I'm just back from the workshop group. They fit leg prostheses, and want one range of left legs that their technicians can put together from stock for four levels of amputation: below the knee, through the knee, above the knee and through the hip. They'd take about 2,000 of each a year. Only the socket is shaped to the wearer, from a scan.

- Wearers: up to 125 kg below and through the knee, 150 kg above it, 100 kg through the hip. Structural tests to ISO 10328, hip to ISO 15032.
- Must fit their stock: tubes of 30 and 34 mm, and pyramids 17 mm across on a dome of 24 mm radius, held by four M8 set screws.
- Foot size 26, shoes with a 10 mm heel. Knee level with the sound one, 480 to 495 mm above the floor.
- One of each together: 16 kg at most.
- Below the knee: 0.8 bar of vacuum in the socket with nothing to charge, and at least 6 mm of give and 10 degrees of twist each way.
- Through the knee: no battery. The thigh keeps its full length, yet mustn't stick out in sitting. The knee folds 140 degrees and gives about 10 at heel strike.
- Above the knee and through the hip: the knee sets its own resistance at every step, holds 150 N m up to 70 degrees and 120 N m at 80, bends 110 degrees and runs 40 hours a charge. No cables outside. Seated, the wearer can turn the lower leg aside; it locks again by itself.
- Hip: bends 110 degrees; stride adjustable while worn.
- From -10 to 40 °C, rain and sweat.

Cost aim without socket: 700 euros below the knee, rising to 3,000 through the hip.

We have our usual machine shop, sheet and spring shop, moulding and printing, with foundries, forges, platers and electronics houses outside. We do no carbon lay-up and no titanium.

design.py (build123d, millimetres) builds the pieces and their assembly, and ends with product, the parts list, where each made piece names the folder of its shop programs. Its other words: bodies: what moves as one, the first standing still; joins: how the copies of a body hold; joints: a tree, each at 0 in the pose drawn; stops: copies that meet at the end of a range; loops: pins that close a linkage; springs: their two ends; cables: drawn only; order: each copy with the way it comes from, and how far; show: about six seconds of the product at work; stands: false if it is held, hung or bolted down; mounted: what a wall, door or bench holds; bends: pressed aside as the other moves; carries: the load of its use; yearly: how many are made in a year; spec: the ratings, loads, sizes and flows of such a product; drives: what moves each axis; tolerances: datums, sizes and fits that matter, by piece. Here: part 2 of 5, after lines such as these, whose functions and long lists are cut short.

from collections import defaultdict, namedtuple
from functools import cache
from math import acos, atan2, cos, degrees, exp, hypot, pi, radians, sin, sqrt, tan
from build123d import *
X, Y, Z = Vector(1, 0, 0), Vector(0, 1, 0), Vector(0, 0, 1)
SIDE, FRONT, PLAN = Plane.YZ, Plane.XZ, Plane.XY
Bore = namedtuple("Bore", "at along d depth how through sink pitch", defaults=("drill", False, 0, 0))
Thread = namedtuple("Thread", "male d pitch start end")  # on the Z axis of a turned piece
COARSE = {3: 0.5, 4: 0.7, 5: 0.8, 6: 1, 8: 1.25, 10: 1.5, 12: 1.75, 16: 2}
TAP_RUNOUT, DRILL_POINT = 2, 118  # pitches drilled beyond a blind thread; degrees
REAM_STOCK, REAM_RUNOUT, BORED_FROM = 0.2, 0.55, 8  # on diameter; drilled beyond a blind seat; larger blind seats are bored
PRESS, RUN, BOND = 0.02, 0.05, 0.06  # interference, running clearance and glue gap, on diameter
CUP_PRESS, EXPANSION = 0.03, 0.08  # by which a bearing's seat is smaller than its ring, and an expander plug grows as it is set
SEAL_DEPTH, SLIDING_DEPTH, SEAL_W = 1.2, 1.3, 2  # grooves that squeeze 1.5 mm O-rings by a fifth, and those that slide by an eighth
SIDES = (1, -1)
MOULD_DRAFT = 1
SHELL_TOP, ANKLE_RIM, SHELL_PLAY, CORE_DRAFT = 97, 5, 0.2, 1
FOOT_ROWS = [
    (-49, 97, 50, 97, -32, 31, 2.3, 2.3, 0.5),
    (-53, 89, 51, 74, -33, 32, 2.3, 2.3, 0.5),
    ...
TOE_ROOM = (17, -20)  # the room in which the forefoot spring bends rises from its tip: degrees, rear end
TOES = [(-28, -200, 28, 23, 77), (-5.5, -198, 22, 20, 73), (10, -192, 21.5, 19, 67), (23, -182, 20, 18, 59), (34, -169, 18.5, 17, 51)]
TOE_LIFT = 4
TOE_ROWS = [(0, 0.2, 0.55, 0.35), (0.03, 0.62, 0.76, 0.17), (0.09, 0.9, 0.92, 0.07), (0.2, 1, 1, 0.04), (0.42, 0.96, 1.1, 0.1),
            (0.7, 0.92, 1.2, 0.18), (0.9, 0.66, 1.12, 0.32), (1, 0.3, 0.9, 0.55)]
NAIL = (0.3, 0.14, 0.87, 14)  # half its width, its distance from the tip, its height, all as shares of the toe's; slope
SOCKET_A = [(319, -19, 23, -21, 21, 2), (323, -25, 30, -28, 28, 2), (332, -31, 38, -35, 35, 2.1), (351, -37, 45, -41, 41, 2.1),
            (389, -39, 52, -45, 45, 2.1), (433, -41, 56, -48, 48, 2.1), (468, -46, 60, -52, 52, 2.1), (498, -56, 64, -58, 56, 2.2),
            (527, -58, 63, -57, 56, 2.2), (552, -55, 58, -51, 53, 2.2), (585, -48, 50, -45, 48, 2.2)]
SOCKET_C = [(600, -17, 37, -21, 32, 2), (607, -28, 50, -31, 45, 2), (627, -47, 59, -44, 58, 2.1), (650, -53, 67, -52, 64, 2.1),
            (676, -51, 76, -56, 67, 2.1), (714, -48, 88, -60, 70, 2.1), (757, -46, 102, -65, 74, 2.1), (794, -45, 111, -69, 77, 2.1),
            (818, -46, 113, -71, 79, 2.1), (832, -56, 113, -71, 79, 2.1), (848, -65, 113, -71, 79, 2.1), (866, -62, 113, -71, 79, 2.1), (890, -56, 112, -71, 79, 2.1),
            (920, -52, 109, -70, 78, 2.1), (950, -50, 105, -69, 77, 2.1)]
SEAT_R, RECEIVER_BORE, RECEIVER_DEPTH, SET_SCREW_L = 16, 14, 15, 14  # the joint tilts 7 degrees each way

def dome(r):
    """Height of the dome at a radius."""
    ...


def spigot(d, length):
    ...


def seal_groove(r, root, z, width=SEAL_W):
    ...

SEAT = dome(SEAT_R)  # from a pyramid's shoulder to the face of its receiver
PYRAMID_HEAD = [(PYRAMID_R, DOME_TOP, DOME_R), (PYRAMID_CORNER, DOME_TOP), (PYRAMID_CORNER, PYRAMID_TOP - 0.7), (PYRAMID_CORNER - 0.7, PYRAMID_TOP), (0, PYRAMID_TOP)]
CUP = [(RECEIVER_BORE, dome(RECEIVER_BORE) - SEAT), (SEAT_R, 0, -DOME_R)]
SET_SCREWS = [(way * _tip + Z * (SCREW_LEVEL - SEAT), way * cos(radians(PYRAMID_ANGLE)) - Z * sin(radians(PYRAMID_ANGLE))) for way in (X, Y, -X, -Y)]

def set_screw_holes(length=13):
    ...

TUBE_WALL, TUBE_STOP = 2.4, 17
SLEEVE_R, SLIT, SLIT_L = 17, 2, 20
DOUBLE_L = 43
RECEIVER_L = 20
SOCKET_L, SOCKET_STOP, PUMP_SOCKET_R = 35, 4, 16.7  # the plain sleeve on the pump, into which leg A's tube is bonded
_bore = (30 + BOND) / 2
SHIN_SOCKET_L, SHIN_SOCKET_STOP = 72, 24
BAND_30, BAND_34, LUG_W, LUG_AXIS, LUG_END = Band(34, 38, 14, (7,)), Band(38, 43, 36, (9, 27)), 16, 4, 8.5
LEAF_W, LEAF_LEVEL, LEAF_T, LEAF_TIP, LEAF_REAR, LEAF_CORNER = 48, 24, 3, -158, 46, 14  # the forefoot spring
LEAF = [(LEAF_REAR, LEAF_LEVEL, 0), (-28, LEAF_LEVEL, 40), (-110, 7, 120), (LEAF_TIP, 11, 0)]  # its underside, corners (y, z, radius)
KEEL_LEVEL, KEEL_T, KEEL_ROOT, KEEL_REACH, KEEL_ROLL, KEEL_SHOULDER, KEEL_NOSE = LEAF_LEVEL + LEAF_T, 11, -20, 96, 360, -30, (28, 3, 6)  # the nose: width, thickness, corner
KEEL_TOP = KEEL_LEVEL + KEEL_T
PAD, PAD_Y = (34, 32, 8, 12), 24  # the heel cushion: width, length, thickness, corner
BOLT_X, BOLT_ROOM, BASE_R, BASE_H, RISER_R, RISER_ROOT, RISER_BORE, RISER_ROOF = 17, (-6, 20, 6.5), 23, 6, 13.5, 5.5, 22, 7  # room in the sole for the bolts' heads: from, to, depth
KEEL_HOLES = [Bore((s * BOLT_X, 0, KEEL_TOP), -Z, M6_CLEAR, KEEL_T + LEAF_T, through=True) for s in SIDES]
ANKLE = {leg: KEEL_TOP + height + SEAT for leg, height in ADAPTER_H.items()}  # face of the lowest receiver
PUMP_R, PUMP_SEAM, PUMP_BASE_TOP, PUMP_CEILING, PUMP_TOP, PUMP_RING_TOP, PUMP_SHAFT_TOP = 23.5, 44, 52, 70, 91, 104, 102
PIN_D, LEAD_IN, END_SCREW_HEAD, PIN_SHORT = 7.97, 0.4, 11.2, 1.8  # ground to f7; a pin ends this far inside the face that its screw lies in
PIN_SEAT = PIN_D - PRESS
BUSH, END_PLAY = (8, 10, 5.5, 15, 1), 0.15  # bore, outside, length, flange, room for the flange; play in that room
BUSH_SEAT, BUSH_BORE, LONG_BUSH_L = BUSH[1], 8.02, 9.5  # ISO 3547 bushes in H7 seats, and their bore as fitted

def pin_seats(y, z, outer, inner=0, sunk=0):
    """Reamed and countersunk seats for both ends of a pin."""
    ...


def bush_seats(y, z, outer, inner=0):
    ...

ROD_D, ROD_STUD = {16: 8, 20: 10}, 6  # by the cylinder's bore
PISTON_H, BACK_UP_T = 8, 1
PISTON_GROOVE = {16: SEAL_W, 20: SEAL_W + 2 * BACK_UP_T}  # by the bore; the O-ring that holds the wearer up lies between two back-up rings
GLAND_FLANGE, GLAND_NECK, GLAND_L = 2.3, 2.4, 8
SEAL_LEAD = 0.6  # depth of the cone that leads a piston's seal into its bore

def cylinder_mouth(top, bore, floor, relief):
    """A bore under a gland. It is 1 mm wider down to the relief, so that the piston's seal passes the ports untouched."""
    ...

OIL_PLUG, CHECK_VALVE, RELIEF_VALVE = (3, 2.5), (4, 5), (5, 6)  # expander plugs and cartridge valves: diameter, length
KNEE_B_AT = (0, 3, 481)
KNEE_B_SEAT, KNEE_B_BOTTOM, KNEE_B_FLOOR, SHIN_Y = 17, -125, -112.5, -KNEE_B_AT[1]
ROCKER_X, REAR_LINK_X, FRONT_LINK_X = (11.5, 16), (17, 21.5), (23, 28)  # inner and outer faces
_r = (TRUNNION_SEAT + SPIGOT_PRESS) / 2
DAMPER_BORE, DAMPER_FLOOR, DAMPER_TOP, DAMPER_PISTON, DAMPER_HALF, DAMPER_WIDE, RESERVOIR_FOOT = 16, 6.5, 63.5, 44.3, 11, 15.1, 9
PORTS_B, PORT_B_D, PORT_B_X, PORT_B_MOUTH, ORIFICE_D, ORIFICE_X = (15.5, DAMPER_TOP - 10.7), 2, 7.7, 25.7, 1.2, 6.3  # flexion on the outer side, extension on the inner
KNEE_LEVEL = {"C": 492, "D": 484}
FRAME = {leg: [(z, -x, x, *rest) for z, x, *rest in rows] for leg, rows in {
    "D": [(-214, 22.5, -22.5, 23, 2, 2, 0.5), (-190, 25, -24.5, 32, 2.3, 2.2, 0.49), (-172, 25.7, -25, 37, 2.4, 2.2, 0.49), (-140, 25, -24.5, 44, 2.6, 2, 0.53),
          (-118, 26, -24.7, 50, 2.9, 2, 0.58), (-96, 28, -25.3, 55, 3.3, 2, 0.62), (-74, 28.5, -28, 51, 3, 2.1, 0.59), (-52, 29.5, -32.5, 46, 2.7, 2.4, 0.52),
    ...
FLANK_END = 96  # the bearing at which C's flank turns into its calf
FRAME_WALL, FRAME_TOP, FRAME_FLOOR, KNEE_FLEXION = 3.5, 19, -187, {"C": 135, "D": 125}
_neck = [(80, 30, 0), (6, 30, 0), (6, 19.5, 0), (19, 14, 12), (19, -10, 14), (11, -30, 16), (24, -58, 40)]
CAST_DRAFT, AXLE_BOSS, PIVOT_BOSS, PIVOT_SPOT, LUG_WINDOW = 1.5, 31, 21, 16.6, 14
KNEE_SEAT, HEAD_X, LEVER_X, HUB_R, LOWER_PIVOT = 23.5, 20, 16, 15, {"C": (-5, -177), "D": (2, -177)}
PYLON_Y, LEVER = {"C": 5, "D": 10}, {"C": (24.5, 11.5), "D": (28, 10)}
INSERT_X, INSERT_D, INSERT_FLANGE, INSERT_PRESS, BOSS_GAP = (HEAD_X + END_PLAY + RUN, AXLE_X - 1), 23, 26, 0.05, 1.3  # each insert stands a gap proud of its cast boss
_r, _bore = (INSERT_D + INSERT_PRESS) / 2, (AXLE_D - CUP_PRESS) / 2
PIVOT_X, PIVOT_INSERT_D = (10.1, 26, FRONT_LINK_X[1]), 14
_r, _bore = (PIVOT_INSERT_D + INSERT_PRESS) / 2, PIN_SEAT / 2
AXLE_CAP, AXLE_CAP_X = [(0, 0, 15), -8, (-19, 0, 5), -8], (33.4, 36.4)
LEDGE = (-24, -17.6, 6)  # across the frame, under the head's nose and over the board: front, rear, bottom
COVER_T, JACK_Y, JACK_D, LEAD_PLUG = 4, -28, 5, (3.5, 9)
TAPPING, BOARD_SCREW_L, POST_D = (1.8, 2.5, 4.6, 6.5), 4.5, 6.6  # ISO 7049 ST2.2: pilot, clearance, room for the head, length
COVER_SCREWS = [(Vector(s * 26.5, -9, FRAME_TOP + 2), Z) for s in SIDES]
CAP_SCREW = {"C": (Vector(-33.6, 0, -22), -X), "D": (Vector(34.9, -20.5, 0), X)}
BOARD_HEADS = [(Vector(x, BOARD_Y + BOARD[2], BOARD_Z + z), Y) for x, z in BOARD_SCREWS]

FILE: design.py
WIRE_Y, WIRE_D = -15.6, 4  # the way of the cell's lead from the axle's end into the frame
SLEEVE_ENDS, SLEEVE_STOP, SLEEVE_COLLAR, SLEEVE_PILOT = (-263, FRAME_FLOOR), -210, (-226, -214), 10


def frame_sleeve(collar):
    (low, high), r = SLEEVE_ENDS, BAND_34.bore / 2
    ring = [(r, SLEEVE_COLLAR[0]), (22.5, SLEEVE_COLLAR[0]), (23.5, SLEEVE_COLLAR[1] - 1), (23, SLEEVE_COLLAR[1])] if collar else []
    seat = r + INSERT_PRESS / 2
    nose = [(seat, high - 0.5)] if collar else [(seat, high - SLEEVE_PILOT), (r - RUN, high - SLEEVE_PILOT + 1), (r - RUN, high - 0.5)]
    return [(17.5, low), (r, low), *(ring or [(r, SLEEVE_COLLAR[0] - 1)]), (seat, SLEEVE_COLLAR[collar]), *nose, (r - 0.5, high), (15, high), (15, SLEEVE_STOP), (17, SLEEVE_STOP), (17, low + 0.5)]


def frame_seats(leg):
    """The bores of the cast frame."""
    foot = FRAME[leg][0][0]
    sides = [h for s in SIDES for h in (
        Bore((s * AXLE_CAP_X[0], 0, 0), -X * s, INSERT_FLANGE, AXLE_CAP_X[0] - INSERT_X[1], "flat"), Bore((s * INSERT_X[1], 0, 0), -X * s, INSERT_D, 7.5, "ream", True),
        Bore((s * 30, *LOWER_PIVOT[leg]), -X * s, PIVOT_SPOT, 30 - PIVOT_X[1], "flat"), Bore((s * PIVOT_X[1], *LOWER_PIVOT[leg]), -X * s, PIVOT_INSERT_D, 15.5, "ream", True))]
    skirt = [Bore((0, 0, foot), Z, BAND_34.d + 0.4, SLEEVE_COLLAR[0] - foot, "flat")] if leg == "C" else []
    return [*sides, Bore((AXLE_CAP_X[0], WIRE_Y, 0), -X, WIRE_D, 13, through=True), *skirt, Bore((0, 0, foot), Z, BAND_34.bore, FRAME_FLOOR - foot, "ream"),
            Bore((0, JACK_Y, FRAME_TOP), -Z, JACK_D + 0.5, FRAME_TOP - LEDGE[2], through=True)]


def frame_pilots(leg):
    return [Bore(at, -out, TAPPING[0], length + 0.7) for screws, length in ((BOARD_HEADS, BOARD_SCREW_L), ([*COVER_SCREWS, CAP_SCREW[leg]], TAPPING[3])) for at, out in screws]


# The hydraulic unit, along its axis from its lower eye
UNIT_L = {leg: hypot(y - LOWER_PIVOT[leg][0], z - LOWER_PIVOT[leg][1]) for leg, (y, z) in LEVER.items()}
UNIT_BORE, UNIT_R, UNIT_ENDS, UNIT_RELIEF, BULKHEAD, UNIT_PISTON, STORE_PISTON, RELIEF_BAR = 20, 13.5, (16, 130), 116.5, (59.5, 67.5), 110, 50, 250
VALVE_AT, LOBE_R, LOBE_FOOT, LOBE_TOP, SPOOL_D, SPOOL_ENDS = (8.5, 18), 7.5, 45, 114.5, 6, (49.05, 77)
STORE_PORT, LOWER_PORT, UPPER_PORT, PORT_RISE, CHECK_LEVEL, STOP_PIN, STOP_LEVEL = 58, 69.5, 108.5, 45, 92, (2, 5), 75.6
UNIT_PLAN = [(0, 0, UNIT_R), (*VALVE_AT, LOBE_R), (-VALVE_AT[0], VALVE_AT[1], LOBE_R)]
GALLERY_R, GALLERY_TOP = 4.5, 119  # a narrower step roofs the upper ports; the folded rotator dips behind it
GALLERY_PLAN = [(0, 0, UNIT_R), (*VALVE_AT, GALLERY_R), (-VALVE_AT[0], VALVE_AT[1], GALLERY_R)]
VALVES = [Vector(s * VALVE_AT[0], VALVE_AT[1], 0) for s in SIDES]  # flexion, extension
BULKHEAD_VALVES = [(Vector(0, -4.5), CHECK_VALVE), (Vector(0, 4), RELIEF_VALVE)]  # the pressure above them pushes both on a shoulder
FOOT_SPIGOT, FOOT_PIN = 7, (3, 6)
FILL_THREAD = Thread(True, 5, 0.5, 0, -2.5)  # the fill valve on the extension gallery: the unit is evacuated and filled through it, then given 0.6 ml more at 20 C
FOOT_PIN_LEVEL = UNIT_ENDS[0] + FOOT_SPIGOT / 2


def port(valve, z, d=OIL_PLUG[0], rise=0):
    """Drilled through a valve's bore at z and on into the cylinder's."""
    run = cos(radians(rise))
    along = -valve.normalized() * run + Z * sin(radians(rise))
    return Bore(valve + Z * z - along * (LOBE_R / run + 2), along, d, (valve.length + LOBE_R - UNIT_BORE / 2 + 0.3) / run + 2, through=True)


UNIT_PORTS = [port(VALVES[0], LOWER_PORT, CHECK_VALVE[0]), *(port(v, STORE_PORT) for v in VALVES), *(port(v, UPPER_PORT, rise=PORT_RISE) for v in VALVES)]
UNIT_HOLES = [*cylinder_mouth(UNIT_ENDS[1], UNIT_BORE, BULKHEAD[1], UNIT_RELIEF), Bore((0, 0, UNIT_ENDS[0]), Z, UNIT_BORE, BULKHEAD[0] - UNIT_ENDS[0], "ream"),
              Bore((0, 0, UNIT_ENDS[0]), Z, UNIT_BORE + 1, FOOT_SPIGOT + 0.5, "ream", sink=UNIT_BORE + 1.8), Bore((0, 0, UNIT_ENDS[0] + FOOT_SPIGOT + 0.5), Z, UNIT_BORE, SEAL_LEAD, "lead"),
              Bore(VALVES[1] + Z * GALLERY_TOP, -Z, FILL_THREAD.d, 3.3, "tap", pitch=FILL_THREAD.pitch),
              *(h for v in VALVES for h in (Bore(v + Z * GALLERY_TOP, -Z, CHECK_VALVE[0], GALLERY_TOP - CHECK_LEVEL, "ream"),
                                            Bore(v + Z * LOBE_FOOT, Z, 8, 4, "tap", pitch=0.5)))]
UNIT_PORT_HOLES = [*(Bore(v + Z * (LOBE_FOOT + 5), Z, SPOOL_D, SPOOL_ENDS[1] - LOBE_FOOT - 4.5, "ream", sink=SPOOL_D + 0.8) for v in VALVES),
                   *(h for p, (d, length) in BULKHEAD_VALVES for h in (Bore(p + Z * BULKHEAD[1], -Z, d, length, "ream"), Bore(p + Z * BULKHEAD[0], Z, 2, 2.5, through=True))),
                   *(Bore(v + Z * CHECK_LEVEL, -Z, 3.5, CHECK_LEVEL - SPOOL_ENDS[1]) for v in VALVES), *UNIT_PORTS,
                   *(Bore(v + v.normalized() * LOBE_R + Z * STOP_LEVEL, -v.normalized(), STOP_PIN[0] - PRESS, LOBE_R - SPOOL_D / 2 + 0.3, "ream", True) for v in VALVES),
                   *(Bore((s * UNIT_R, 0, FOOT_PIN_LEVEL), -X * s, FOOT_PIN[0] - PRESS, 3.3, "ream", True) for s in SIDES)]
UNIT_EYE_X, UNIT_FOOT_R, UNIT_FOOT_FLANGE, STORE_FLOOR, STORE_STOP, STORE_POCKET = 9, 12.5, 11, 12.5, UNIT_ENDS[0] + FOOT_SPIGOT, 16.5
UNIT_FOOT = [(0, -8), (UNIT_FOOT_R, -8), (UNIT_FOOT_R, UNIT_ENDS[0]), *((r, UNIT_ENDS[0] - z) for r, z in spigot(UNIT_BORE + 1 - BOND, FOOT_SPIGOT)[::-1]),
             (STORE_POCKET / 2, STORE_STOP), (STORE_POCKET / 2, STORE_FLOOR), (0, STORE_FLOOR)]
UNIT_FOOT_HOLES = bush_seats(0, 0, UNIT_EYE_X)
UNIT_FOOT_PORTS = [Bore((UNIT_BORE / 2 + 0.5, 0, FOOT_PIN_LEVEL), -X, FOOT_PIN[0], UNIT_BORE + 1, "ream", True), Bore((0, UNIT_FOOT_R, STORE_FLOOR + 1.5), -Y, 1.5, 4.5, through=True)]  # pins, vent
# The rod's oil takes 10 mm of the accumulator's travel. The rest is for warm oil, up to 90 C; the 2 mm above the piston are for cold oil, down to -35 C
STORE_TRAVEL, STORE_CROWN, STORE_SEAL, STORE_PLAY = 12.5, 7.5, 3.7, 0.2
_r, _skirt = (UNIT_BORE - STORE_PLAY) / 2, STORE_STOP + STORE_TRAVEL - STORE_PISTON
STORE_CUP = [(0, 0), (STORE_POCKET / 2, 0), (STORE_POCKET / 2, _skirt), (_r, _skirt), *seal_groove(_r, UNIT_BORE / 2 - SLIDING_DEPTH, STORE_SEAL, PISTON_GROOVE[UNIT_BORE]), (_r, STORE_CROWN - 0.4),
             (_r - 0.4, STORE_CROWN), (0, STORE_CROWN)]
STORE_SPRING = (2, 16, 8.5, 49)  # 2.6 to 4.8 bar, which straightens the knee with 20 to 38 N on the rod; 430 to 700 MPa in each step
# A spool turns between the two faces of a notch, on which its motor finds its zero. A flat on the motor's shaft drives it
SPOOL_R, SPOOL_SEAL, SPOOL_FLOOR, SPOOL_SLOT, SPOOL_NOTCH, MOTOR_SHAFT = SPOOL_D / 2 - 0.01, 54.2, 56.5, 52.3, 74.2, (2, 11, 0.5)


def spool(flexion):
    """The flexion spool is always open to the accumulator, and a groove leads the lower chamber's pressure all round it."""
    grooves = [(SPOOL_SEAL - 0.7, SPOOL_SEAL + 0.7, 2.15), *([(STORE_PORT - 1, STORE_PORT + 1, 2.3), (LOWER_PORT - 2.3, LOWER_PORT - 1.3, 2.6)] if flexion else [])]
    return [(0, SPOOL_ENDS[0]), (SPOOL_R, SPOOL_ENDS[0]), *(p for a, b, root in grooves for p in ((SPOOL_R, a), (root, a), (root, b), (SPOOL_R, b))),
            (SPOOL_R, SPOOL_ENDS[1] - 0.3), (SPOOL_R - 0.3, SPOOL_ENDS[1]), (1.5, SPOOL_ENDS[1]), (1.5, SPOOL_FLOOR), (0, SPOOL_FLOOR)]


def spool_holes(flexion):
    return [Bore((0, SPOOL_D / 2, z), -Y, 2, SPOOL_D, through=True) for z in (STORE_PORT, LOWER_PORT + 1)[: 1 + flexion]]


MOTOR_D, MOTOR_L, MOTOR_NOSE, THRUST_WASHER = 10, 40, 3.5, (2.2, 5.8, 0.5)

# ---- Rotator, from the face of its receiver
ROTATOR_R, ROTATOR_FLOOR, NUT_SEAT, TABLE_TOP, ROTATOR_TOP, TABLE_RIM, TABLE_NECK = 22.5, 22, 24.5, 26, 30, 32, 16.5
TABLE_SEAT = TABLE_RIM - dome(TABLE_NECK)  # where a pyramid's shoulder would lie
ROTATOR_BASE = [(19, 0), (ROTATOR_R, 14), (ROTATOR_R, ROTATOR_TOP), (20.5, ROTATOR_TOP), (20.5, TABLE_TOP), (20.7, TABLE_TOP), (20.7, NUT_SEAT), (19, NUT_SEAT), (19, ROTATOR_FLOOR), (0, ROTATOR_FLOOR),
                (0, RECEIVER_DEPTH), (RECEIVER_BORE, RECEIVER_DEPTH), *CUP]
ROTATOR_THREADS, RING_NUT_THREADS = [Thread(False, 41, 1, ROTATOR_TOP, TABLE_TOP)], [Thread(True, 41, 1, ROTATOR_TOP, TABLE_TOP + RUN)]
BUTTON_D, BUTTON_LEVEL, BUTTON_TRAVEL, BUTTON_FLOOR, BUTTON_NOSE, BUTTON_TURN = 8, 19.8, 4.5, 2, 33, -45
BUTTON_WAY = Y.rotate(Axis.Z, BUTTON_TURN)  # in which it is pressed
COVER_BOLTS = [Vector(s * 9.5, -25.5, 19) for s in SIDES]  # the two M3 screws that hold the front cover, and with it the button
COVER_SPOT = 6.5  # from under a screw's head to the spot face on which its thread starts
ROTATOR_HOLES = [*set_screw_holes(13.7), *(Bore((p + Y * 4).rotate(Axis.Z, BUTTON_TURN), BUTTON_WAY, 5, COVER_SPOT - 4, "flat") for p in COVER_BOLTS),
                 *(Bore((p + Y * COVER_SPOT).rotate(Axis.Z, BUTTON_TURN), BUTTON_WAY, 3, 7, "tap") for p in COVER_BOLTS),
                 Bore(Z * BUTTON_LEVEL - BUTTON_WAY * ROTATOR_R, BUTTON_WAY, BUTTON_D, ROTATOR_R + BUTTON_FLOOR, "flat")]
TURNTABLE = [(0, 24), (15.5, 24), (15.5, ROTATOR_FLOOR), (18.6, ROTATOR_FLOOR), (18.95, ROTATOR_FLOOR + 0.35), (18.95, TABLE_TOP), (TABLE_NECK, TABLE_TOP), (TABLE_NECK, TABLE_RIM),
             *((r, z + TABLE_SEAT, *arc) for r, z, *arc in PYRAMID_HEAD)]
NOTCH = Bore(Z * BUTTON_LEVEL - BUTTON_WAY * ROTATOR_R, BUTTON_WAY, BUTTON_D, 10, "flat")  # in the turntable's rim, in line with the button
RING_NUT = [(TABLE_NECK + RUN, TABLE_TOP + RUN), (19.1, TABLE_TOP + RUN), (19.1, NUT_SEAT), (19.9, NUT_SEAT), (19.9, TABLE_TOP), (20.5, TABLE_TOP + 0.6), (20.5, ROTATOR_TOP),
            (TABLE_NECK + RUN, ROTATOR_TOP)]  # it is tightened on its skirt, which leaves the turntable its play
RING_NUT_HOLES = [Bore((s * 18.4, 0, ROTATOR_TOP), -Z, 1.6, 2) for s in SIDES]
_r, BUTTON_HEAD, BUTTON_FLANGE, BUTTON_STOP = (BUTTON_D - 0.1) / 2, 7, 9.5, 28.5
BUTTON = [(0, 14.5), (_r - 0.3, 14.5), (_r, 14.8), (_r, 19.3), (2, 19.3), (2, 25), (_r, 25), (_r, 27), (BUTTON_FLANGE / 2, 27), (BUTTON_FLANGE / 2, BUTTON_STOP),
          (BUTTON_HEAD / 2, BUTTON_STOP), (BUTTON_HEAD / 2, 37), (BUTTON_HEAD / 2 - 1, 38), (0, 38)]
BUTTON_SPRING = (0.7, 7.3, 7, 22)
ROTATOR_COVER = [(0, 0.6), (20.8, 0.6), (24.7, 14), (24.7, 28), (23.6, ROTATOR_TOP), (0, ROTATOR_TOP)]
ROTATOR_ROOM = [(0, 0), *((r + 0.1, z) for r, z in ROTATOR_BASE[:2]), (ROTATOR_R + 0.1, ROTATOR_TOP + 1), (0, ROTATOR_TOP + 1)]
ROTATOR_NOSE = [(0, 0, 23.5), (-6, -BUTTON_NOSE + 8, 8), (6, -BUTTON_NOSE + 8, 8)]
NOSE_ROOT, NOSE_POCKETS = 14, [(6.2, 12, 23.4, 26, 27), (12.8, 15.4, 15, 22.4, 21)]  # which thin it from inside: from and to x, from and to z, reach
ROTATOR_COVER_HOLES = {side: [Bore((tip + out * 20).rotate(Axis.Z, -BUTTON_TURN), -way, 8.8, 10, through=True) for tip, out in SET_SCREWS
                              for way in [out.rotate(Axis.Z, -BUTTON_TURN)] if way.Y * side > 0] for side in SIDES}

# ---- Hip, on the thigh's axis, from the foot of its front frame
HIP_AT = (0, PYLON_Y["D"], 815)
HIP_P, HIP_Q, HIP_S, HIP_T = (-12, 80), (-29, 74), (13, 28), (-23.5, 13)  # upper hinge, upper ball, skew hinge (square to it), lower ball
HIP_TILT, HIP_SKEW, HIP_SWING = 17.5, 17, (-19, 128)  # the rear link's swing is -10 to 130 degrees of flexion
SKEW_AXIS = Vector(1, -tan(radians(HIP_SKEW)), tan(radians(HIP_TILT))).normalized()
HIP_OUT, HIP_BACK = X.rotate(Axis.Z, -HIP_SKEW), Y.rotate(Axis.Z, -HIP_SKEW)  # the body is turned like its hinge
SKEW = Plane(origin=HIP_BACK * HIP_S[0] + Z * HIP_S[1], x_dir=HIP_BACK, z_dir=SKEW_AXIS)
HIP_EAR_X, HIP_HUB_X, HIP_CHEEK_X, UPPER_X, UPPER_HUB_D = 19, 12, REAR_LINK_X, 11, 16
WAX_STOCK, CORED = 0.6, 2  # on the faces of investment castings that are machined; by which a hole is cast smaller
MOUNT_NORMAL, MOUNT_AT, MOUNT_SCREWS, MOUNT_WALL = Vector(0, 1, 1).normalized(), Vector(0, 5.5, 93.5), (12, -12), 17
HIP_PLATE, HIP_PLATE_R = (44, (-24, 52), 5), 8  # width, ends, thickness; it is sunk in the outer face of the socket's wall and stops extension
# The anchor lies in the inner face. Its posts reach through the wall to the plate, so two M8 screws at 30 N m clamp metal only; a dowel sleeve round each keys the link to the plate
HIP_SCREW, HIP_POST, MOUNT_SLEEVE, MOUNT_SLEEVE_SEAT = (8, 30), (18, MOUNT_WALL - 2 * HIP_PLATE[2]), (8.5, 11, 7), 3  # the sleeve: bore, outside, length; its depth in the link
MOUNT = Plane(origin=MOUNT_AT, x_dir=X, z_dir=MOUNT_NORMAL)
BALL_JOINT, BALL_LUG_R = (8, 16, 8, 5, 13), 11  # GE8: bore, outside, ball's width, ring's width, ball
BALL_LUG_X, FIN_X, FIN_R = BALL_JOINT[3] / 2, 5, 11.5  # the aluminium body's lug is broader than the steel link's


def ball_seat(point, half):
    return Bore((half, *point), -X, BALL_JOINT[1] - CUP_PRESS, 2 * half, "ream", True)


def skew_seats(outer, inner, d, sink):
    return [Bore(SKEW.origin + SKEW_AXIS * s * outer, -SKEW_AXIS * s, d, outer - inner, "ream", True, sink) for s in SIDES]


_corners = [(p.Y, p.Z, r) for y, z, r in ((14, -16, 5), (18.5, -2, 2), (-18.5, -2, 2), (-15, -16, 5)) for p in [MOUNT.from_local_coords((0, y, z))]]
UPPER_LINK, UPPER_LUG = [(*HIP_P, UPPER_HUB_D / 2), *_corners], [(*HIP_Q, BALL_LUG_R), (*HIP_P, UPPER_HUB_D / 2), _corners[-1]]
UPPER_HUB_X = HIP_CHEEK_X[0] - BUSH[4]
UPPER_LINK_HOLES = [*bush_seats(*HIP_P, UPPER_HUB_X), ball_seat(HIP_Q, BALL_LUG_X)]
UPPER_MOUNT_HOLES = [h for y in MOUNT_SCREWS for at in [MOUNT.from_local_coords((0, y, 0))] for h in (
    Bore(at, -MOUNT_NORMAL, MOUNT_SLEEVE[1], MOUNT_SLEEVE_SEAT, "ream", sink=MOUNT_SLEEVE[1] + 0.6),
    Bore(at - MOUNT_NORMAL * MOUNT_SLEEVE_SEAT, -MOUNT_NORMAL, HIP_SCREW[0], 12, "tap", pitch=COARSE[HIP_SCREW[0]]))]
HIP_PLATE_HOLES = [Bore((0, y, 0), Z, MOUNT_SLEEVE[1], HIP_PLATE[2], "ream", True, MOUNT_SLEEVE[1] + 0.6) for y in MOUNT_SCREWS]
HIP_ANCHOR_HOLES = [Bore((0, y, HIP_PLATE[2]), -Z, 9, HIP_PLATE[2] + HIP_POST[1], through=True, sink=2.24 * HIP_SCREW[0]) for y in MOUNT_SCREWS]
# The U-shaped front frame, along the line from its lower ball to its upper one. Its top is narrow, and passes between the rear link's cheeks in sitting
U_FRAME_L, U_EYE_R, U_WIDE, U_NARROW, U_STEP, U_FOOT = hypot(HIP_Q[0] - HIP_T[0], HIP_Q[1] - HIP_T[1]), 7, (15, 20), (10, 15), (24, 33), (-11, -19)  # inner and outer faces; z
U_SIDE = [(-6.5, U_FOOT[1] - 1, 0), (-1.5, U_FOOT[1] - 1, 0), (0, 0, U_EYE_R), -150, (0, U_FRAME_L, U_EYE_R), -150, (0, 0, U_EYE_R)]
U_OUTSIDE = [(0, U_FOOT[1], 22), (U_WIDE[1], U_FOOT[0], 7), (U_WIDE[1], U_STEP[0] + 1.5, 9), (U_NARROW[1], U_STEP[1] + 1.5, 5), (U_NARROW[1], 80, 0)]  # half, corners (x, z, radius)
U_INSIDE = [(0, U_FOOT[1] + 4.8, 17), (U_WIDE[0], U_FOOT[0] + 2.5, 2), (U_WIDE[0], U_STEP[0], 5), (U_NARROW[0], U_STEP[1], 9), (U_NARROW[0], 90, 0)]
U_ENDS = {"Lower": (0, U_WIDE), "Upper": (U_FRAME_L, U_NARROW)}
U_FRAME_HOLES = [Bore((s * outer, 0, z), -X * s, BALL_JOINT[0] - PRESS, outer - inner, "ream", True, BALL_JOINT[0] + 0.6) for z, (inner, outer) in U_ENDS.values() for s in SIDES]
BALL_SPACER_D, BALL_BUFFER_D = 10.2, 15  # two foam rings at the upper ball keep the frame from rolling about its own line
BALL_SPACER = {end: (BALL_JOINT[0] + 0.1, BALL_SPACER_D, inner - BALL_JOINT[2] / 2 - 0.25) for end, (_, (inner, _)) in U_ENDS.items()}
# The rear link is a wishbone. Its heel lies on the plate at full extension
HIP_HEEL_R, HIP_HEEL_AT = 6, 46
_heel = (MOUNT.from_local_coords((0, HIP_HEEL_AT, -HIP_HEEL_R)) - Vector(0, *HIP_P)).rotate(Axis.X, HIP_SWING[0]) + Vector(0, *HIP_P)
HIP_REAR_LINK = [(*HIP_P, 8.5), (-24, 50, -23), (-9, 34, 0), (-9, 10, 0), (30, 10, 0), (_heel.Y, _heel.Z, HIP_HEEL_R)]
WISHBONE = [(-11, 10, 0), (19, 10, 0), (19, 44, 20), (HIP_CHEEK_X[1], 56, 30), (HIP_CHEEK_X[1], 100, 0), (-HIP_CHEEK_X[1], 100, 0), (-HIP_CHEEK_X[1], 46, 22), (-11, 32, 6)]
FORK_PLANE, FORK_ROOT = Plane(origin=(0, 10, 48), x_dir=X, z_dir=-Y.rotate(Axis.X, 20)), 9  # the floor between its cheeks rises to the rear
# A pin through the piston rod runs in the slots of a forked finger on the rear link's hub. In the plane square to the skew hinge, and along that hinge
HIP_HUB_R, HIP_EAR_R, ROD_PIN, FINGER_TIP, FINGER_FORK, FINGER_FORK_FLOOR = 8, 9, (5, 28), -15.5, (-6.7, 7.4), 6.6
SLOT_W, SLOT_END = ROD_PIN[0] + 2 * RUN, 2.9  # it ends this far behind the rod's axis
PIN_CLIP, PIN_CLIP_X, ROD_PIN_D = (3.2, 7, 0.6), HIP_HUB_X + 0.1, ROD_PIN[0] - 0.03  # two E-clips keep that pin in the finger, and it slides in the rod
_r, _end = ROD_PIN_D / 2, ROD_PIN[1] / 2
_half = [*seal_groove(_r, PIN_CLIP[0] / 2, PIN_CLIP_X + 0.35, 0.8), (_r, _end - 0.3), (_r - 0.3, _end), (0, _end)]
FINGER_PIN = [*((r, -z) for r, z in _half[::-1]), *_half]
HIP_HUB = [(FINGER_TIP + 1.5, 3, 1.5), (FINGER_TIP + 1.5, -3, 1.5), (0, 0, HIP_HUB_R), (40, 70, 0), (40, 90, 0), (-70, 90, 0), (-70, 60, 0), (-12, 11, -4)]
HIP_REAR_HOLES = [*pin_seats(*HIP_P, *HIP_CHEEK_X[::-1]), *skew_seats(HIP_HUB_X, 0, BUSH_SEAT, BUSH[1] + 0.6)]
# The body swells from the slit socket of the 30 mm tube to the ears of the skew hinge. Rows: z, half width, front, rear, where it is widest, fullness behind and before that
HIP_END, HIP_TUBE_STOP, HIP_DECK = -38, -14.5, HIP_T[1]
HIP_BAND = BAND_30._replace(bore=36, d=40)
HIP_BODY = [(-23, 18.6, -18.6, 18.6, 0, 2, 2), (-16, 18.9, -18.6, 19.8, 0.5, 2, 2), (-8, 19.4, -18.6, 23, 2.5, 2.3, 2.05), (2, 20.3, -18.6, 24.8, 6, 2.7, 2.15),
            (HIP_DECK, 21.5, -18.6, 25.5, 8.5, 3, 2.2)]
HIP_EARS = [(30, -40, 0), (0, 0, HIP_EAR_R), (-15, -4, -5), (-40, -19, 0), (-40, -40, 0)]
HIP_FIN = [(*HIP_T, FIN_R), (-14, HIP_DECK - FIN_R + 1, 1), (-12.9, HIP_DECK - 1, 1)]  # its underside runs level into the body
HUB_ROOM_FLOOR = -HIP_HUB_R - 0.7
# Its hydraulics. A piston with a rod on both sides runs in a liner, whose lower end stands in a cup inside the thigh tube; the lower chamber's oil comes up
# between the two. Each way has its own needle and check valve in the body's back, where a screwdriver reaches them on the wearer: the outer needle brakes
# extension under load, the inner one the forward swing, and so sets the stride. A foam cord behind the outer needle takes up warm oil.
HIP_PISTON, HIP_ROD_ENDS, HIP_FLOOR, HIP_BAR = -11.5, (-58, HIP_S[1] + 5), -45, 100  # 1500 N, or about 20 N m
HIP_SPRING = (2.5, 15.3, 8, 43)  # under the piston: it swings the leg forward with 3 N m, at 320 to 740 MPa
HIP_LINER_D, HIP_LINER_TOP, HIP_CUP_TOP, HIP_CUP_BORE, HIP_CUP_END = 19, 3, -6, 20, HIP_FLOOR - 6
HIP_CUP_THREAD = Thread(True, 24, 1, HIP_CUP_TOP, HIP_CUP_TOP - 5)
_r, _bore = (HIP_LINER_D - BOND) / 2, DAMPER_BORE / 2
HIP_LINER = [(_bore + 0.4, HIP_FLOOR), (_r - 0.3, HIP_FLOOR), (_r, HIP_FLOOR + 0.3), (_r, HIP_LINER_TOP), (_bore, HIP_LINER_TOP), (_bore, HIP_FLOOR + 0.7)]
HIP_LINER_HOLES = [Bore((_r, 0, HIP_FLOOR + 6), -X, 3, 2 * _r, through=True)]
_r, _bore, _neck = HIP_CUP_THREAD.d / 2, (ROD_D[DAMPER_BORE] + RUN) / 2, HIP_CUP_THREAD.end - GLAND_NECK
HIP_CUP = [(_bore, HIP_CUP_END), (_r - 0.5, HIP_CUP_END), (_r + 0.45, HIP_CUP_END + 1), (_r + 0.45, _neck), (_r + 0.5 - SEAL_DEPTH, _neck), (_r + 0.5 - SEAL_DEPTH, HIP_CUP_THREAD.end),
           (_r, HIP_CUP_THREAD.end), (_r, HIP_CUP_TOP - 0.7), (_r - 0.7, HIP_CUP_TOP), (HIP_CUP_BORE / 2, HIP_CUP_TOP), (HIP_CUP_BORE / 2, HIP_FLOOR + 3), (HIP_LINER_D / 2, HIP_FLOOR + 3),
           (HIP_LINER_D / 2, HIP_FLOOR), (_bore, HIP_FLOOR), *seal_groove(_bore, ROD_D[DAMPER_BORE] / 2 + SLIDING_DEPTH, (HIP_FLOOR + HIP_CUP_END) / 2)[::-1]]
HIP_CUP_HOLES = [Bore((s * 9, 0, HIP_CUP_END), Z, 3, 2.5) for s in SIDES]  # for a pin spanner
_r, (_low, _high), _shoulder, _end = ROD_D[DAMPER_BORE] / 2, HIP_ROD_ENDS, HIP_PISTON + PISTON_H, HIP_PISTON - ROD_STUD
HIP_ROD = [(0, _end), (2.3, _end), (3, _end + 0.7), (3, _shoulder - 1.5), (2.3, _shoulder - 1.5), (2.3, _shoulder), (_r - 0.4, _shoulder), (_r, _shoulder + 0.7), (_r, _high - 0.7),
           (_r - 0.4, _high), (0, _high)]  # its stud passes through the piston into the tail rod
HIP_TAIL_ROD = [(0, _low), (_r - 0.4, _low), (_r, _low + 0.7), (_r, HIP_PISTON), (3, HIP_PISTON), (3, _end - 1.5), (2.5, _end - 1.5), (2.5, _end - 3.5),
                (0, _end - 3.5 - 2.5 / tan(radians(DRILL_POINT / 2)))]
HIP_ROD_THREAD, HIP_TAIL_THREAD = Thread(True, 6, 1, _end, _shoulder - 1.5), Thread(False, 6, 1, HIP_PISTON, _end - 1.5)
HIP_ROD_HOLES = [Bore(Z * HIP_S[1] + SKEW_AXIS * 5, -SKEW_AXIS, ROD_PIN[0], 10, "ream", True)]
HIP_VALVE_X, HIP_VALVE_FACE, HIP_PORTS, HIP_CHECK_LEVEL, HIP_PLUG_LEVEL, HIP_STORE, HIP_FOAM = 6.5, 21, (-5.2, 4.2), -2.2, 16, (6, 16), (5, 16)  # the store: diameter, y
HIP_GALLERY_Y, HIP_ORIFICE_Y = (HIP_VALVE_FACE - DAMPER_WIDE + y for y in (PORT_B_X, ORIFICE_X))
# A third gallery, on the inner side, holds a relief valve: it lets the lower chamber's oil into the upper one, however far the outer needle is shut
HIP_RELIEF, HIP_RELIEF_SPOT, HIP_RELIEF_PLUG, HIP_RELIEF_PORT = (-14, -1), 8, 5, (1.5, 11.5)  # x, y; its spot face; from its axis out to the plugs of its two ports; their diameter and length


def in_body(x, y, z):
    return HIP_OUT * x + HIP_BACK * y + Z * z

HIP_BODY_HOLES = [Bore(Z * HIP_S[1], -Z, DAMPER_BORE + 6, HIP_S[1] - HIP_DECK, "flat"), *cylinder_mouth(HIP_DECK, DAMPER_BORE, 0, 0)[1::2],
                  Bore(in_body(*HIP_RELIEF, HIP_DECK + 5), -Z, HIP_RELIEF_SPOT, 5, "flat"),
                  Bore(Z * HIP_END, Z, 30, HIP_TUBE_STOP - HIP_END, "ream", sink=31), Bore(Z * HIP_TUBE_STOP, Z, HIP_LINER_D, HIP_LINER_TOP - HIP_TUBE_STOP, "ream"),
                  Bore(Z * HIP_TUBE_STOP, Z, HIP_CUP_THREAD.d + 1, HIP_CUP_THREAD.end - HIP_TUBE_STOP, "flat", sink=HIP_CUP_THREAD.d + 1.8),
                  Bore(Z * HIP_CUP_THREAD.end, Z, HIP_CUP_THREAD.d, HIP_CUP_TOP + 0.5 - HIP_CUP_THREAD.end, "tap", pitch=HIP_CUP_THREAD.pitch),
                  *skew_seats(HIP_EAR_X, HIP_HUB_X + BUSH[4], PIN_SEAT, END_SCREW_HEAD),
                  *(Bore((s * 12, *HIP_T), -X * s, BALL_JOINT[1] + 0.5, 12 - FIN_X, "flat") for s in SIDES), ball_seat(HIP_T, FIN_X),
                  *(h for s in SIDES for low, high in [[in_body(s * HIP_VALVE_X, HIP_VALVE_FACE, z) for z in HIP_PORTS]] for h in (
                      Bore(low + HIP_BACK * 4, -HIP_BACK, 11, 4, "flat"), Bore(low, -HIP_BACK, 4, 3.1, "flat", sink=4.6),
                      Bore(low, -HIP_BACK, 3, HIP_VALVE_FACE - HIP_ORIFICE_Y - TAP_RUNOUT * COARSE[3], "tap", pitch=COARSE[3]),
                      Bore(high + HIP_BACK * 4, -HIP_BACK, OIL_PLUG[0], OIL_PLUG[1] + 3, "flat")))]
HIP_SPOT_FACES = [Bore(SKEW.origin + SKEW_AXIS * s * (HIP_EAR_X + 8), -SKEW_AXIS * s, 25, 8, "flat") for s in SIDES]
HIP_STORE_MOUTH = in_body(19, HIP_GALLERY_Y, HIP_PORTS[0])
HIP_STORE_SPOT = Bore(HIP_STORE_MOUTH, -HIP_OUT, 5, 2.5, "flat")  # the drill of its port starts square
HIP_GALLERIES = [*((s * HIP_VALVE_X, HIP_GALLERY_Y) for s in SIDES), HIP_RELIEF]
HIP_RELIEF_MOUTHS = [in_body(*HIP_RELIEF, z) - HIP_OUT * HIP_RELIEF_PLUG for z in HIP_PORTS]
HIP_PORT_HOLES = [*(h for x, y in HIP_GALLERIES for h in (
    Bore(in_body(x, y, 22), -Z, CHECK_VALVE[0], 22 - HIP_CHECK_LEVEL, "ream"), Bore(in_body(x, y, HIP_CHECK_LEVEL), -Z, PORT_B_D, HIP_CHECK_LEVEL - HIP_PORTS[0]))),
    *(h for x in (HIP_VALVE_X, -HIP_VALVE_X) for h in (
        Bore(in_body(x, HIP_ORIFICE_Y, HIP_PORTS[0]), -HIP_BACK, ORIFICE_D, 3.5, through=True), Bore(in_body(x, 19.5, HIP_PORTS[1]), -HIP_BACK, PORT_B_D, 15.5, through=True))),
    *(h for mouth in HIP_RELIEF_MOUTHS for h in (Bore(mouth - HIP_OUT * 2, HIP_OUT, OIL_PLUG[0], OIL_PLUG[1] + 2), Bore(mouth, HIP_OUT, *HIP_RELIEF_PORT, through=True))),
    Bore(in_body(0, HIP_STORE[1], 20), -Z, HIP_STORE[0], 20 - HIP_PORTS[0], "ream"), Bore(HIP_STORE_MOUTH, -HIP_OUT, OIL_PLUG[0], 8), Bore(HIP_STORE_MOUTH, -HIP_OUT, PORT_B_D, 18.5)]
HIP_ROOM, HIP_ROOM_WALL, HIP_ARCH = (26, 58), 8, 93  # half the width and the back of the socket's recess; the top of its mouth

# ---- The stacks: heights of faces above the floor
PUMP_LEVEL = ANKLE["A"]
ADAPTER_A = SOCKET_A[0][0] - SEAT
ANCHOR_B = KNEE_B_AT[2] + KNEE_B_SEAT + SEAT + RECEIVER_L
SHIN_SOCKET_LEVEL = KNEE_B_AT[2] + KNEE_B_BOTTOM
ROTATOR_LEVEL = {leg: level + KNEE_SEAT + SEAT for leg, level in KNEE_LEVEL.items()}
THIGH_LEVEL = {leg: level + TABLE_SEAT + SEAT for leg, level in ROTATOR_LEVEL.items()}
SOCKET_C_LIFT = THIGH_LEVEL["C"] + DOUBLE_L + SEAT - SOCKET_C[0][0]
TUBES = {"Tube A": (30, PUMP_LEVEL + PUMP_SHAFT_TOP + SOCKET_STOP, ADAPTER_A - TUBE_STOP),  # diameter, from, to
         "Tube B": (30, ANKLE["B"] + TUBE_STOP, SHIN_SOCKET_LEVEL - SHIN_SOCKET_STOP),
         "Sensor tube C": (34, ANKLE["C"] + TUBE_STOP, KNEE_LEVEL["C"] + SLEEVE_STOP),
         "Sensor tube D": (34, ANKLE["D"] + TUBE_STOP, KNEE_LEVEL["D"] + SLEEVE_STOP),
         "Thigh tube": (30, THIGH_LEVEL["D"] + TUBE_STOP, HIP_AT[2] + HIP_TUBE_STOP)}


# ======== Sculpted bodies
def smooth(rows, count):
    """Rows at even steps, on curves that pass through the given ones and never overshoot them."""
    steps = [max(abs(v - u) for u, v in zip(a, b)) ** 0.8 for a, b in zip(rows, rows[1:])]
    rates = [[(v - u) / h for u, v in zip(a, b)] for a, b, h in zip(rows, rows[1:], steps)]
    slopes = [rates[0], *([2 * p * q / (p + q) if p * q > 0 else 0 for p, q in zip(a, b)] for a, b in zip(rates, rates[1:])), rates[-1]]
    out = []
    for i in range(count):
        s, k = i * sum(steps) / (count - 1), 0
        while k < len(steps) - 1 and s > steps[k]:
            s, k = s - steps[k], k + 1
        t, h = s / steps[k], steps[k]
        out.append([(1 + 2 * t) * (1 - t) ** 2 * a + t * (1 - t) ** 2 * h * p + t * t * (3 - 2 * t) * b + t * t * (t - 1) * h * q
                    for a, b, p, q in zip(rows[k], rows[k + 1], slopes[k], slopes[k + 1])])
    return out


def oval(plane, x0, x1, y0, y1, upper, lower, mid=0.5, count=20):
    """Points round a section on the plane, from its lowest; upper and lower say how full each half is (2 is an ellipse)."""
    widest, points = y0 + (y1 - y0) * mid, []
    for k in range(count):
        c, s = sin(2 * pi * k / count), -cos(2 * pi * k / count)
        power, high = (upper, y1 - widest) if s > 0 else (lower, widest - y0)
        reach = (abs(c) ** power + abs(s) ** power) ** (-1 / power)
        points.append(plane.from_local_coords(((x0 + x1) / 2 + (x1 - x0) / 2 * c * reach, widest + high * s * reach, 0)))
    return points


def closed(points):
    return Wire([Edge.make_spline(points, periodic=True, parameters=list(range(len(points) + 1)))])


def egg(plane, *sizes):
    return closed(oval(plane, *sizes))


def creased(plane, _, half, y0, y1, full, bearing, sharp):
    """An oval whose front is drawn toward an arc and whose flanks toward straight lines, so that they meet in a crease on each side."""
    def at(angle):
        c, s = sin(radians(angle)), -cos(radians(angle))
        reach = (abs(c) ** full + abs(s) ** full) ** (-1 / full)
        return plane.from_local_coords((half * c * reach, (y0 + y1 + (y1 - y0) * s * reach) / 2, 0))

    def drawn(edge, start, end, steps):
        return [at(start + (end - start) * k / steps) * (1 - sharp) + (edge @ (k / steps)) * sharp for k in range(steps + 1)]

    front = drawn(Edge.make_three_point_arc(at(-bearing), at(0), at(bearing)), -bearing, bearing, 6)
    outer, inner = (drawn(Edge.make_line(at(s * bearing), at(s * FLANK_END)), s * bearing, s * FLANK_END, 4) for s in SIDES)
    calf = [at(FLANK_END + (180 - FLANK_END) * k / 5) for k in range(1, 10)]
    return Wire([Edge.make_spline(points, parameters=list(range(len(points)))) for points in (front, [*outer, *calf, *inner[::-1]])])


def lofted(sections):
    return Solid.make_loft([closed(s) for s in sections])


def wrapped(sections):
    """A solid through sections that fan round a bend."""
    side = Face.make_surface_from_array_of_points([s + s[:1] for s in sections], tol=0.1, min_deg=3, max_deg=3)
    return Solid(Shell([side, *(Face(Wire([e])) for e in side.edges() if e.is_closed)])).fix()


def skin(rows, wall=0, floor=None, turn=0, past=0, sculpt=None, count=20, section=None):
    """A smooth body along Z through rows (z, x0, x1, y0, y1, fullness); with wall, the room inside it from floor upward.
    sculpt moves each point; section draws a row of another kind."""
    fine, rows = smooth(rows, 90), []
    for k, row in enumerate(fine):
        a, b = fine[max(k - 1, 0)], fine[min(k + 1, len(fine) - 1)]
        inset = [wall * min(hypot(1, (b[i] - a[i]) / (b[0] - a[0])), 2) * (1 if i % 2 else -1) for i in range(1, 5)]
        rows.append([row[0], *(v + d for v, d in zip(row[1:5], inset)), *row[5:]])
    if floor:
        k = next(k for k, r in enumerate(rows) if r[0] > floor)
        share = (floor - rows[k - 1][0]) / (rows[k][0] - rows[k - 1][0])
        rows = [[u + (v - u) * share for u, v in zip(rows[k - 1], rows[k])]] + rows[k + 1:]
    rows[-1][0] += past
    if section:
        return Solid.make_loft([section(PLAN.offset(z), *sizes) for z, *sizes in smooth(rows, 34)])
    sections = [oval(Plane.XY.offset(r[0]), *r[1:5], r[5], r[5], count=count) for r in smooth(rows, 34)]
    return lofted([[(sculpt(p) if sculpt else p).rotate(Axis.Z, turn) for p in s] for s in sections])


def across(turn=0):
    """The upright plane that faces forward, turned about Z: its x runs across, its y upward."""
    return Plane(origin=(0, 0, 0), x_dir=(cos(radians(turn)), sin(radians(turn)), 0), z_dir=(sin(radians(turn)), -cos(radians(turn)), 0))


def above(edge, plane, reach=250):
    """The face above a flowing edge."""
    with BuildSketch(plane) as waste:
        with BuildLine():
            Spline(*edge)
            Polyline(edge[-1], (edge[-1][0], edge[-1][1] + reach), (edge[0][0], edge[-1][1] + reach), edge[0])
        make_face()
    return waste.sketch.face()


def trim_above(edge, plane, reach=250):
    """All that lies above a flowing edge."""
    return Solid.extrude(above(edge, plane, reach).moved(Location(plane.z_dir * -reach)), plane.z_dir * 2 * reach)


def foot_body():
    """The foot from the ankle opening round the heel to the roots of the toes."""
    sections = []
    for top_y, top_z, sole_y, sole_z, x0, x1, upper, lower, mid in smooth(FOOT_ROWS, 30):
        up = Vector(0, top_y - sole_y, top_z - sole_z)
        sections.append(oval(Plane(origin=(0, sole_y, sole_z), x_dir=X, z_dir=X.cross(up)), x0, x1, 0, up.length, upper, lower, mid, 32))
    return wrapped(sections)


def toe(x, tip, width, height, length):
    rows = [(tip + along * length, wide * width, TOE_LIFT + top * height, TOE_LIFT + under * height) for along, wide, top, under in TOE_ROWS]
    return lofted([oval(Plane.XZ.offset(-y), x - w / 2, x + w / 2, z0, z1, 2.2, 2.6, 0.45, 12) for y, w, z1, z0 in smooth(rows, 14)])


# ======== Sketches and features
def rounded(corners):
    """A polygon through corners (x, y, radius)."""
    edges, ends = [], []
    for before, (x, y, r), after in zip(corners[-1:] + corners, corners, corners[1:] + corners[:1]):
        p = Vector(x, y)
        a, b = (Vector(*before[:2]) - p).normalized(), (Vector(*after[:2]) - p).normalized()
        half = acos(a.dot(b)) / 2
        ends.append((p + a * (r / tan(half)), p + b * (r / tan(half))))
        if r:
            edges.append(Edge.make_three_point_arc(ends[-1][0], p + (a + b).normalized() * (r / sin(half) - r), ends[-1][1]))
    edges += [Edge.make_line(a[1], b[0]) for a, b in zip(ends, ends[1:] + ends[:1]) if (a[1] - b[0]).length > 1e-6]
    return Face(Wire(edges))


def belt(circles):
    """An outline that wraps anticlockwise round circles (x, y, radius); a negative radius is a hollow, and a bare radius blends its two neighbours."""
    circles, spans = list(circles), []
    for k, r in enumerate(circles):
        if not isinstance(r, tuple):
            (x0, y0, r0), (x1, y1, r1) = circles[k - 1], circles[(k + 1) % len(circles)]
            a, b, apart = abs(r - r0), abs(r - r1), hypot(x1 - x0, y1 - y0)
            way = atan2(y1 - y0, x1 - x0) + acos((a**2 + apart**2 - b**2) / (2 * a * apart)) * (1 if r > 0 else -1)
            circles[k] = (x0 + a * cos(way), y0 + a * sin(way), r)
    for (x0, y0, r0), (x1, y1, r1) in zip(circles, circles[1:] + circles[:1]):
        out = atan2(y1 - y0, x1 - x0) - acos(max(-1, min(1, (r0 - r1) / hypot(x1 - x0, y1 - y0))))
        a, b = Vector(x0 + r0 * cos(out), y0 + r0 * sin(out)), Vector(x1 + r1 * cos(out), y1 + r1 * sin(out))
        spans.append((a, b if (b - a).length > 1e-4 else a, out))
    edges = []
    for (x, y, r), before, after in zip(circles, spans[-1:] + spans, spans):
        if r:
            middle = before[2] + ((after[2] - before[2]) % (2 * pi) if r > 0 else -((before[2] - after[2]) % (2 * pi))) / 2
            edges.append(Edge.make_three_point_arc(before[1], (x + r * cos(middle), y + r * sin(middle)), after[0]))
        if (after[1] - after[0]).length > 1e-4:
            edges.append(Edge.make_line(after[0], after[1]))
    return Face(Wire(edges))


def disc(d, x=0, y=0):
    return Face(Wire([Edge.make_circle(d / 2, Plane(origin=(x, y, 0)))]))


def box(x0, x1, y0, y1, r=0):
    return rounded([(x0, y0, r), (x1, y0, r), (x1, y1, r), (x0, y1, r)])


def flowing(points):
    return Face(Wire([Edge.make_spline([Vector(*p) for p in points], periodic=True)]))


def half_section(profile):
    points = [Vector(r, 0, z) for r, z, *_ in profile]
    edges = []
    for a, b, (_, _, *arc) in zip(points[-1:] + points, points, profile):
        if arc:
            rise = abs(arc[0]) - sqrt(arc[0] ** 2 - (b - a).length ** 2 / 4)
            edges.append(Edge.make_three_point_arc(a, (a + b) / 2 + Y.cross(b - a).normalized() * rise * (1 if arc[0] > 0 else -1), b))
        elif (b - a).length > 1e-6:
            edges.append(Edge.make_line(a, b))
    return Face(Wire(edges))


def yz(point, x=0):
    return Vector(x, *point)


def aim(at, along=Z):
    return Location(Plane(origin=at, z_dir=along))


def pad(sketch, plane, start, end, mode=Mode.ADD):
    """Extrudes a sketch on the plane from start to end along its normal."""
    extrude(plane.offset(start).from_local_coords(sketch), amount=end - start, dir=plane.z_dir, mode=mode)


def drafted(sketch, plane, start, end, mode=Mode.ADD):
    """Like pad, but narrowing by a mould's draft."""
    extrude(plane.offset(start).from_local_coords(sketch), amount=abs(end - start), dir=plane.z_dir * (1 if end > start else -1), taper=MOULD_DRAFT, mode=mode)


def pocket(sketch, plane, start, end):
    pad(sketch, plane, start, end, Mode.SUBTRACT)


def turn(profile, place=Location(), mode=Mode.ADD):
    revolve(half_section(profile).moved(place), Axis.Z.located(place), mode=mode)


def drill(holes):
    for hole in holes:
        r, mouth = hole.d / 2, max(hole.sink, hole.d) / 2
        profile = [(0, 0), (mouth, 0), (r, mouth - r), (r, hole.depth), (0, hole.depth)]
        if hole.how == "lead":
            profile[1:3] = [(r + hole.depth * tan(radians(30)), 0)]
        elif hole.how == "tap" and not hole.through:
            pitch = hole.pitch or COARSE[hole.d]
            core, floor = r - pitch / 2, hole.depth + TAP_RUNOUT * pitch
            profile[-1:] = [(core, hole.depth), (core, floor), (0, floor + (0 if hole.pitch else core / tan(radians(DRILL_POINT / 2))))]
        elif hole.how == "ream" and not hole.through and hole.d < BORED_FROM:
            core, floor = r - REAM_STOCK / 2, hole.depth + REAM_RUNOUT
            profile[-1:] = [(core, hole.depth), (core, floor), (0, floor + core / tan(radians(DRILL_POINT / 2)))]
        elif hole.how == "drill" and not hole.through:
            profile[-1] = (0, hole.depth + r / tan(radians(DRILL_POINT / 2)))
        turn(profile, aim(hole.at, hole.along), Mode.SUBTRACT)


def turned(profile, holes=()):
    with BuildPart() as piece:
        turn(profile)
        drill(holes)
    return piece.part


def sleeve(bore, d, length):
    return turned([(bore / 2, 0), (d / 2, 0), (d / 2, length), (bore / 2, length)])


def slit(end, length):
    """Slits a sleeve's rear wall from its end."""
    pocket(box(-SLIT / 2, SLIT / 2, end - length, end + length, SLIT / 2), FRONT, -30, 0)


def bent_strip(start, flats, bends, thickness):
    """The edge of a strip that runs toward -X from start; a bend (angle, inner radius) turns it toward +Y if positive."""
    p, heading, edges = Vector(*start), Vector(-1, 0), []
    edges.append(Edge.make_line(p, p + Vector(0, thickness)))
    for flat, (bend, radius) in zip(flats, [*bends, (0, 0)]):
        up, q = heading.rotate(Axis.Z, -90), p + heading * flat
        edges += [Edge.make_line(p + up * t, q + up * t) for t in (0, thickness)]
        p = q
        if bend:
            centre = q + up * (radius + thickness if bend > 0 else -radius)
            edges += [Edge.make_three_point_arc(*(centre + (q + up * t - centre).rotate(Axis.Z, -bend * share) for share in (0, 0.5, 1))) for t in (0, thickness)]
            p, heading = centre + (q - centre).rotate(Axis.Z, -bend), heading.rotate(Axis.Z, -bend)
    return Face(Wire([*edges, Edge.make_line(p, p + heading.rotate(Axis.Z, -90) * thickness)]))


# ======== Feet
@cache
def foot_solid():
    with BuildPart() as foot:
        add(foot_body())
        for x, tip, width, height, length in TOES:
            add(toe(x, tip, width, height, length))
            bed = Plane(origin=(x, tip + NAIL[1] * length, TOE_LIFT + NAIL[2] * height), x_dir=X, z_dir=Z.rotate(Axis.X, NAIL[3]))
            pocket(box(-NAIL[0] * width, NAIL[0] * width, -NAIL[0] * width, NAIL[0] * width, 0.2 * width), bed, 0, 6)
    return foot.part


def leaf_plan(play=0):
    half, tip = LEAF_W / 2 + play, LEAF_TIP - play
    return rounded([(-half, tip, LEAF_CORNER + play), (half, tip, LEAF_CORNER + play), (half, LEAF_REAR + play, half), (-half, LEAF_REAR + play, half)])


def leaf_run():
    """Flats and bends of the forefoot spring, from its tail."""
    legs = [Vector(*b[:2]) - Vector(*a[:2]) for a, b in zip(LEAF, LEAF[1:])]
    angles = [degrees(atan2(b.Y, -b.X) - atan2(a.Y, -a.X)) for a, b in zip(legs, legs[1:])]
    leads = [0, *(r * tan(radians(abs(angle) / 2)) for angle, (_, _, r) in zip(angles, LEAF[1:])), 0]
    return [leg.length - a - b for leg, a, b in zip(legs, leads, leads[1:])], [(angle, r - LEAF_T * (angle > 0)) for angle, (_, _, r) in zip(angles, LEAF[1:])]


def leaf_side():
    return bent_strip(LEAF[0][:2], *leaf_run(), LEAF_T)


def keel_side():
    """Its underside is the top of the leaf when that is fully bent."""
    path = Wire(rounded([*LEAF, (LEAF_TIP, SHELL_TOP, 0), (LEAF_REAR, SHELL_TOP, 0)]).edges().filter_by_position(Axis.Y, 0, KEEL_LEVEL))
    tail, points = int((path @ 1).X > (path @ 0).X), []
    for run in range(0, KEEL_REACH + 1, 4):
        t = abs(tail - (LEAF_REAR - KEEL_ROOT + run) / path.length)
        points.append(path @ t + Y * (LEAF_T / abs((path % t).X) + run**2 / (2 * KEEL_ROLL)))
    back = [points[-1], points[-1] + Y * KEEL_NOSE[1], (KEEL_SHOULDER, KEEL_TOP), (LEAF_REAR, KEEL_TOP), (LEAF_REAR, KEEL_LEVEL), points[0]]
    return Face(Wire([Edge.make_spline(points), *(Edge.make_line(a, b) for a, b in zip(back, back[1:]))]))


def cushion_outline(play=0):
    width, length, _, corner = PAD
    return box(-width / 2 - play, width / 2 + play, PAD_Y - length / 2 - play, PAD_Y + length / 2 + play, corner + play)


@cache
def ankle_room():
    top_y, _, heel_y, _, x0, x1, upper, lower, _ = FOOT_ROWS[0]
    rims = [(z, ANKLE_RIM + (SHELL_TOP - z) * tan(radians(CORE_DRAFT))) for z in (KEEL_LEVEL - 1, SHELL_TOP + 20)]
    return lofted([oval(PLAN.offset(z), x0 + rim, x1 - rim, top_y + rim, heel_y - rim, upper, lower) for z, rim in rims])


@cache
def keel_room():
    """Cored from below. The leaf's tail snaps under the heel's wall."""
    (slope, rear), tip, tail, toe_top = TOE_ROOM, LEAF_TIP - 1, LEAF_REAR + 1, LEAF[-1][1] + LEAF_T + 0.5
    roof = [(tail, KEEL_LEVEL), (BASE_R + 7, KEEL_LEVEL), (BASE_R + 2, KEEL_TOP), (rear, KEEL_TOP), (rear, toe_top + (rear - tip) * tan(radians(slope))), (tip, toe_top)]
    with BuildPart() as room:
        pad(rounded([(tip, -20, 0), (tail, -20, 0), *((y, z + SHELL_PLAY, 0) for y, z in roof)]), SIDE, -LEAF_W, LEAF_W)
        pad(leaf_plan(SHELL_PLAY), PLAN, -20, SHELL_TOP, Mode.INTERSECT)
    return room.part


@cache
def make_foot_shell():  # polyurethane with a closed skin
    with BuildPart() as shell:
        add(foot_solid())
        add(ankle_room(), mode=Mode.SUBTRACT)
        add(keel_room(), mode=Mode.SUBTRACT)
    return shell.part


def leaf_bed():
    """All that lies above the sole."""
    tip, toe, tail = LEAF_TIP - 20, LEAF[-1][1], LEAF_REAR + 20
    with BuildPart() as bed:
        pad(rounded([(tip, toe, 0), *LEAF[:0:-1], (tail, LEAF_LEVEL, 0), (tail, SHELL_TOP, 0), (tip, SHELL_TOP, 0)]), SIDE, -LEAF_W, LEAF_W)
        pad(cushion_outline(SHELL_PLAY), PLAN, LEAF_LEVEL - PAD[2], LEAF_LEVEL + 1)
        front, rear, depth = BOLT_ROOM
        pad(rounded([(front, LEAF_LEVEL - depth, 0), (rear, LEAF_LEVEL - depth, 0), (rear + 1, LEAF_LEVEL + 1, 0), (front - 1, LEAF_LEVEL + 1, 0)]), SIDE, -LEAF_W, LEAF_W)
    return bed.part


@cache
def make_sole():  # bonded into the underside of the shell, whose core is pulled out through the ankle
    with BuildPart() as sole:
        add(foot_solid())
        pad(leaf_plan(SHELL_PLAY - BOND), PLAN, -20, SHELL_TOP, Mode.INTERSECT)
        add(leaf_bed(), mode=Mode.SUBTRACT)
    return sole.part


@cache
def make_forefoot_spring():
    with BuildPart() as leaf:
        pad(leaf_side(), SIDE, -LEAF_W / 2, LEAF_W / 2)
        pad(leaf_plan(), PLAN, 0, SHELL_TOP, Mode.INTERSECT)
        drill(KEEL_HOLES)
    return leaf.part


@cache
def make_keel():
    side, half, (width, _, corner) = keel_side(), LEAF_W / 2, KEEL_NOSE
    nose = round(side.bounding_box().min.X + 0.6)
    flank = [(width / 2, nose, corner), (half, KEEL_SHOULDER, 40), (half, half, half)]
    with BuildPart() as keel:
        pad(side, SIDE, -LEAF_W, LEAF_W)
        pad(rounded([*flank, *((-x, y, r) for x, y, r in flank[::-1])]), PLAN, 0, SHELL_TOP, Mode.INTERSECT)
        drill(KEEL_HOLES)
    return keel.part


@cache
def make_heel_cushion():
    with BuildPart() as cushion:
        pad(cushion_outline(), PLAN, 0, PAD[2])
    return cushion.part
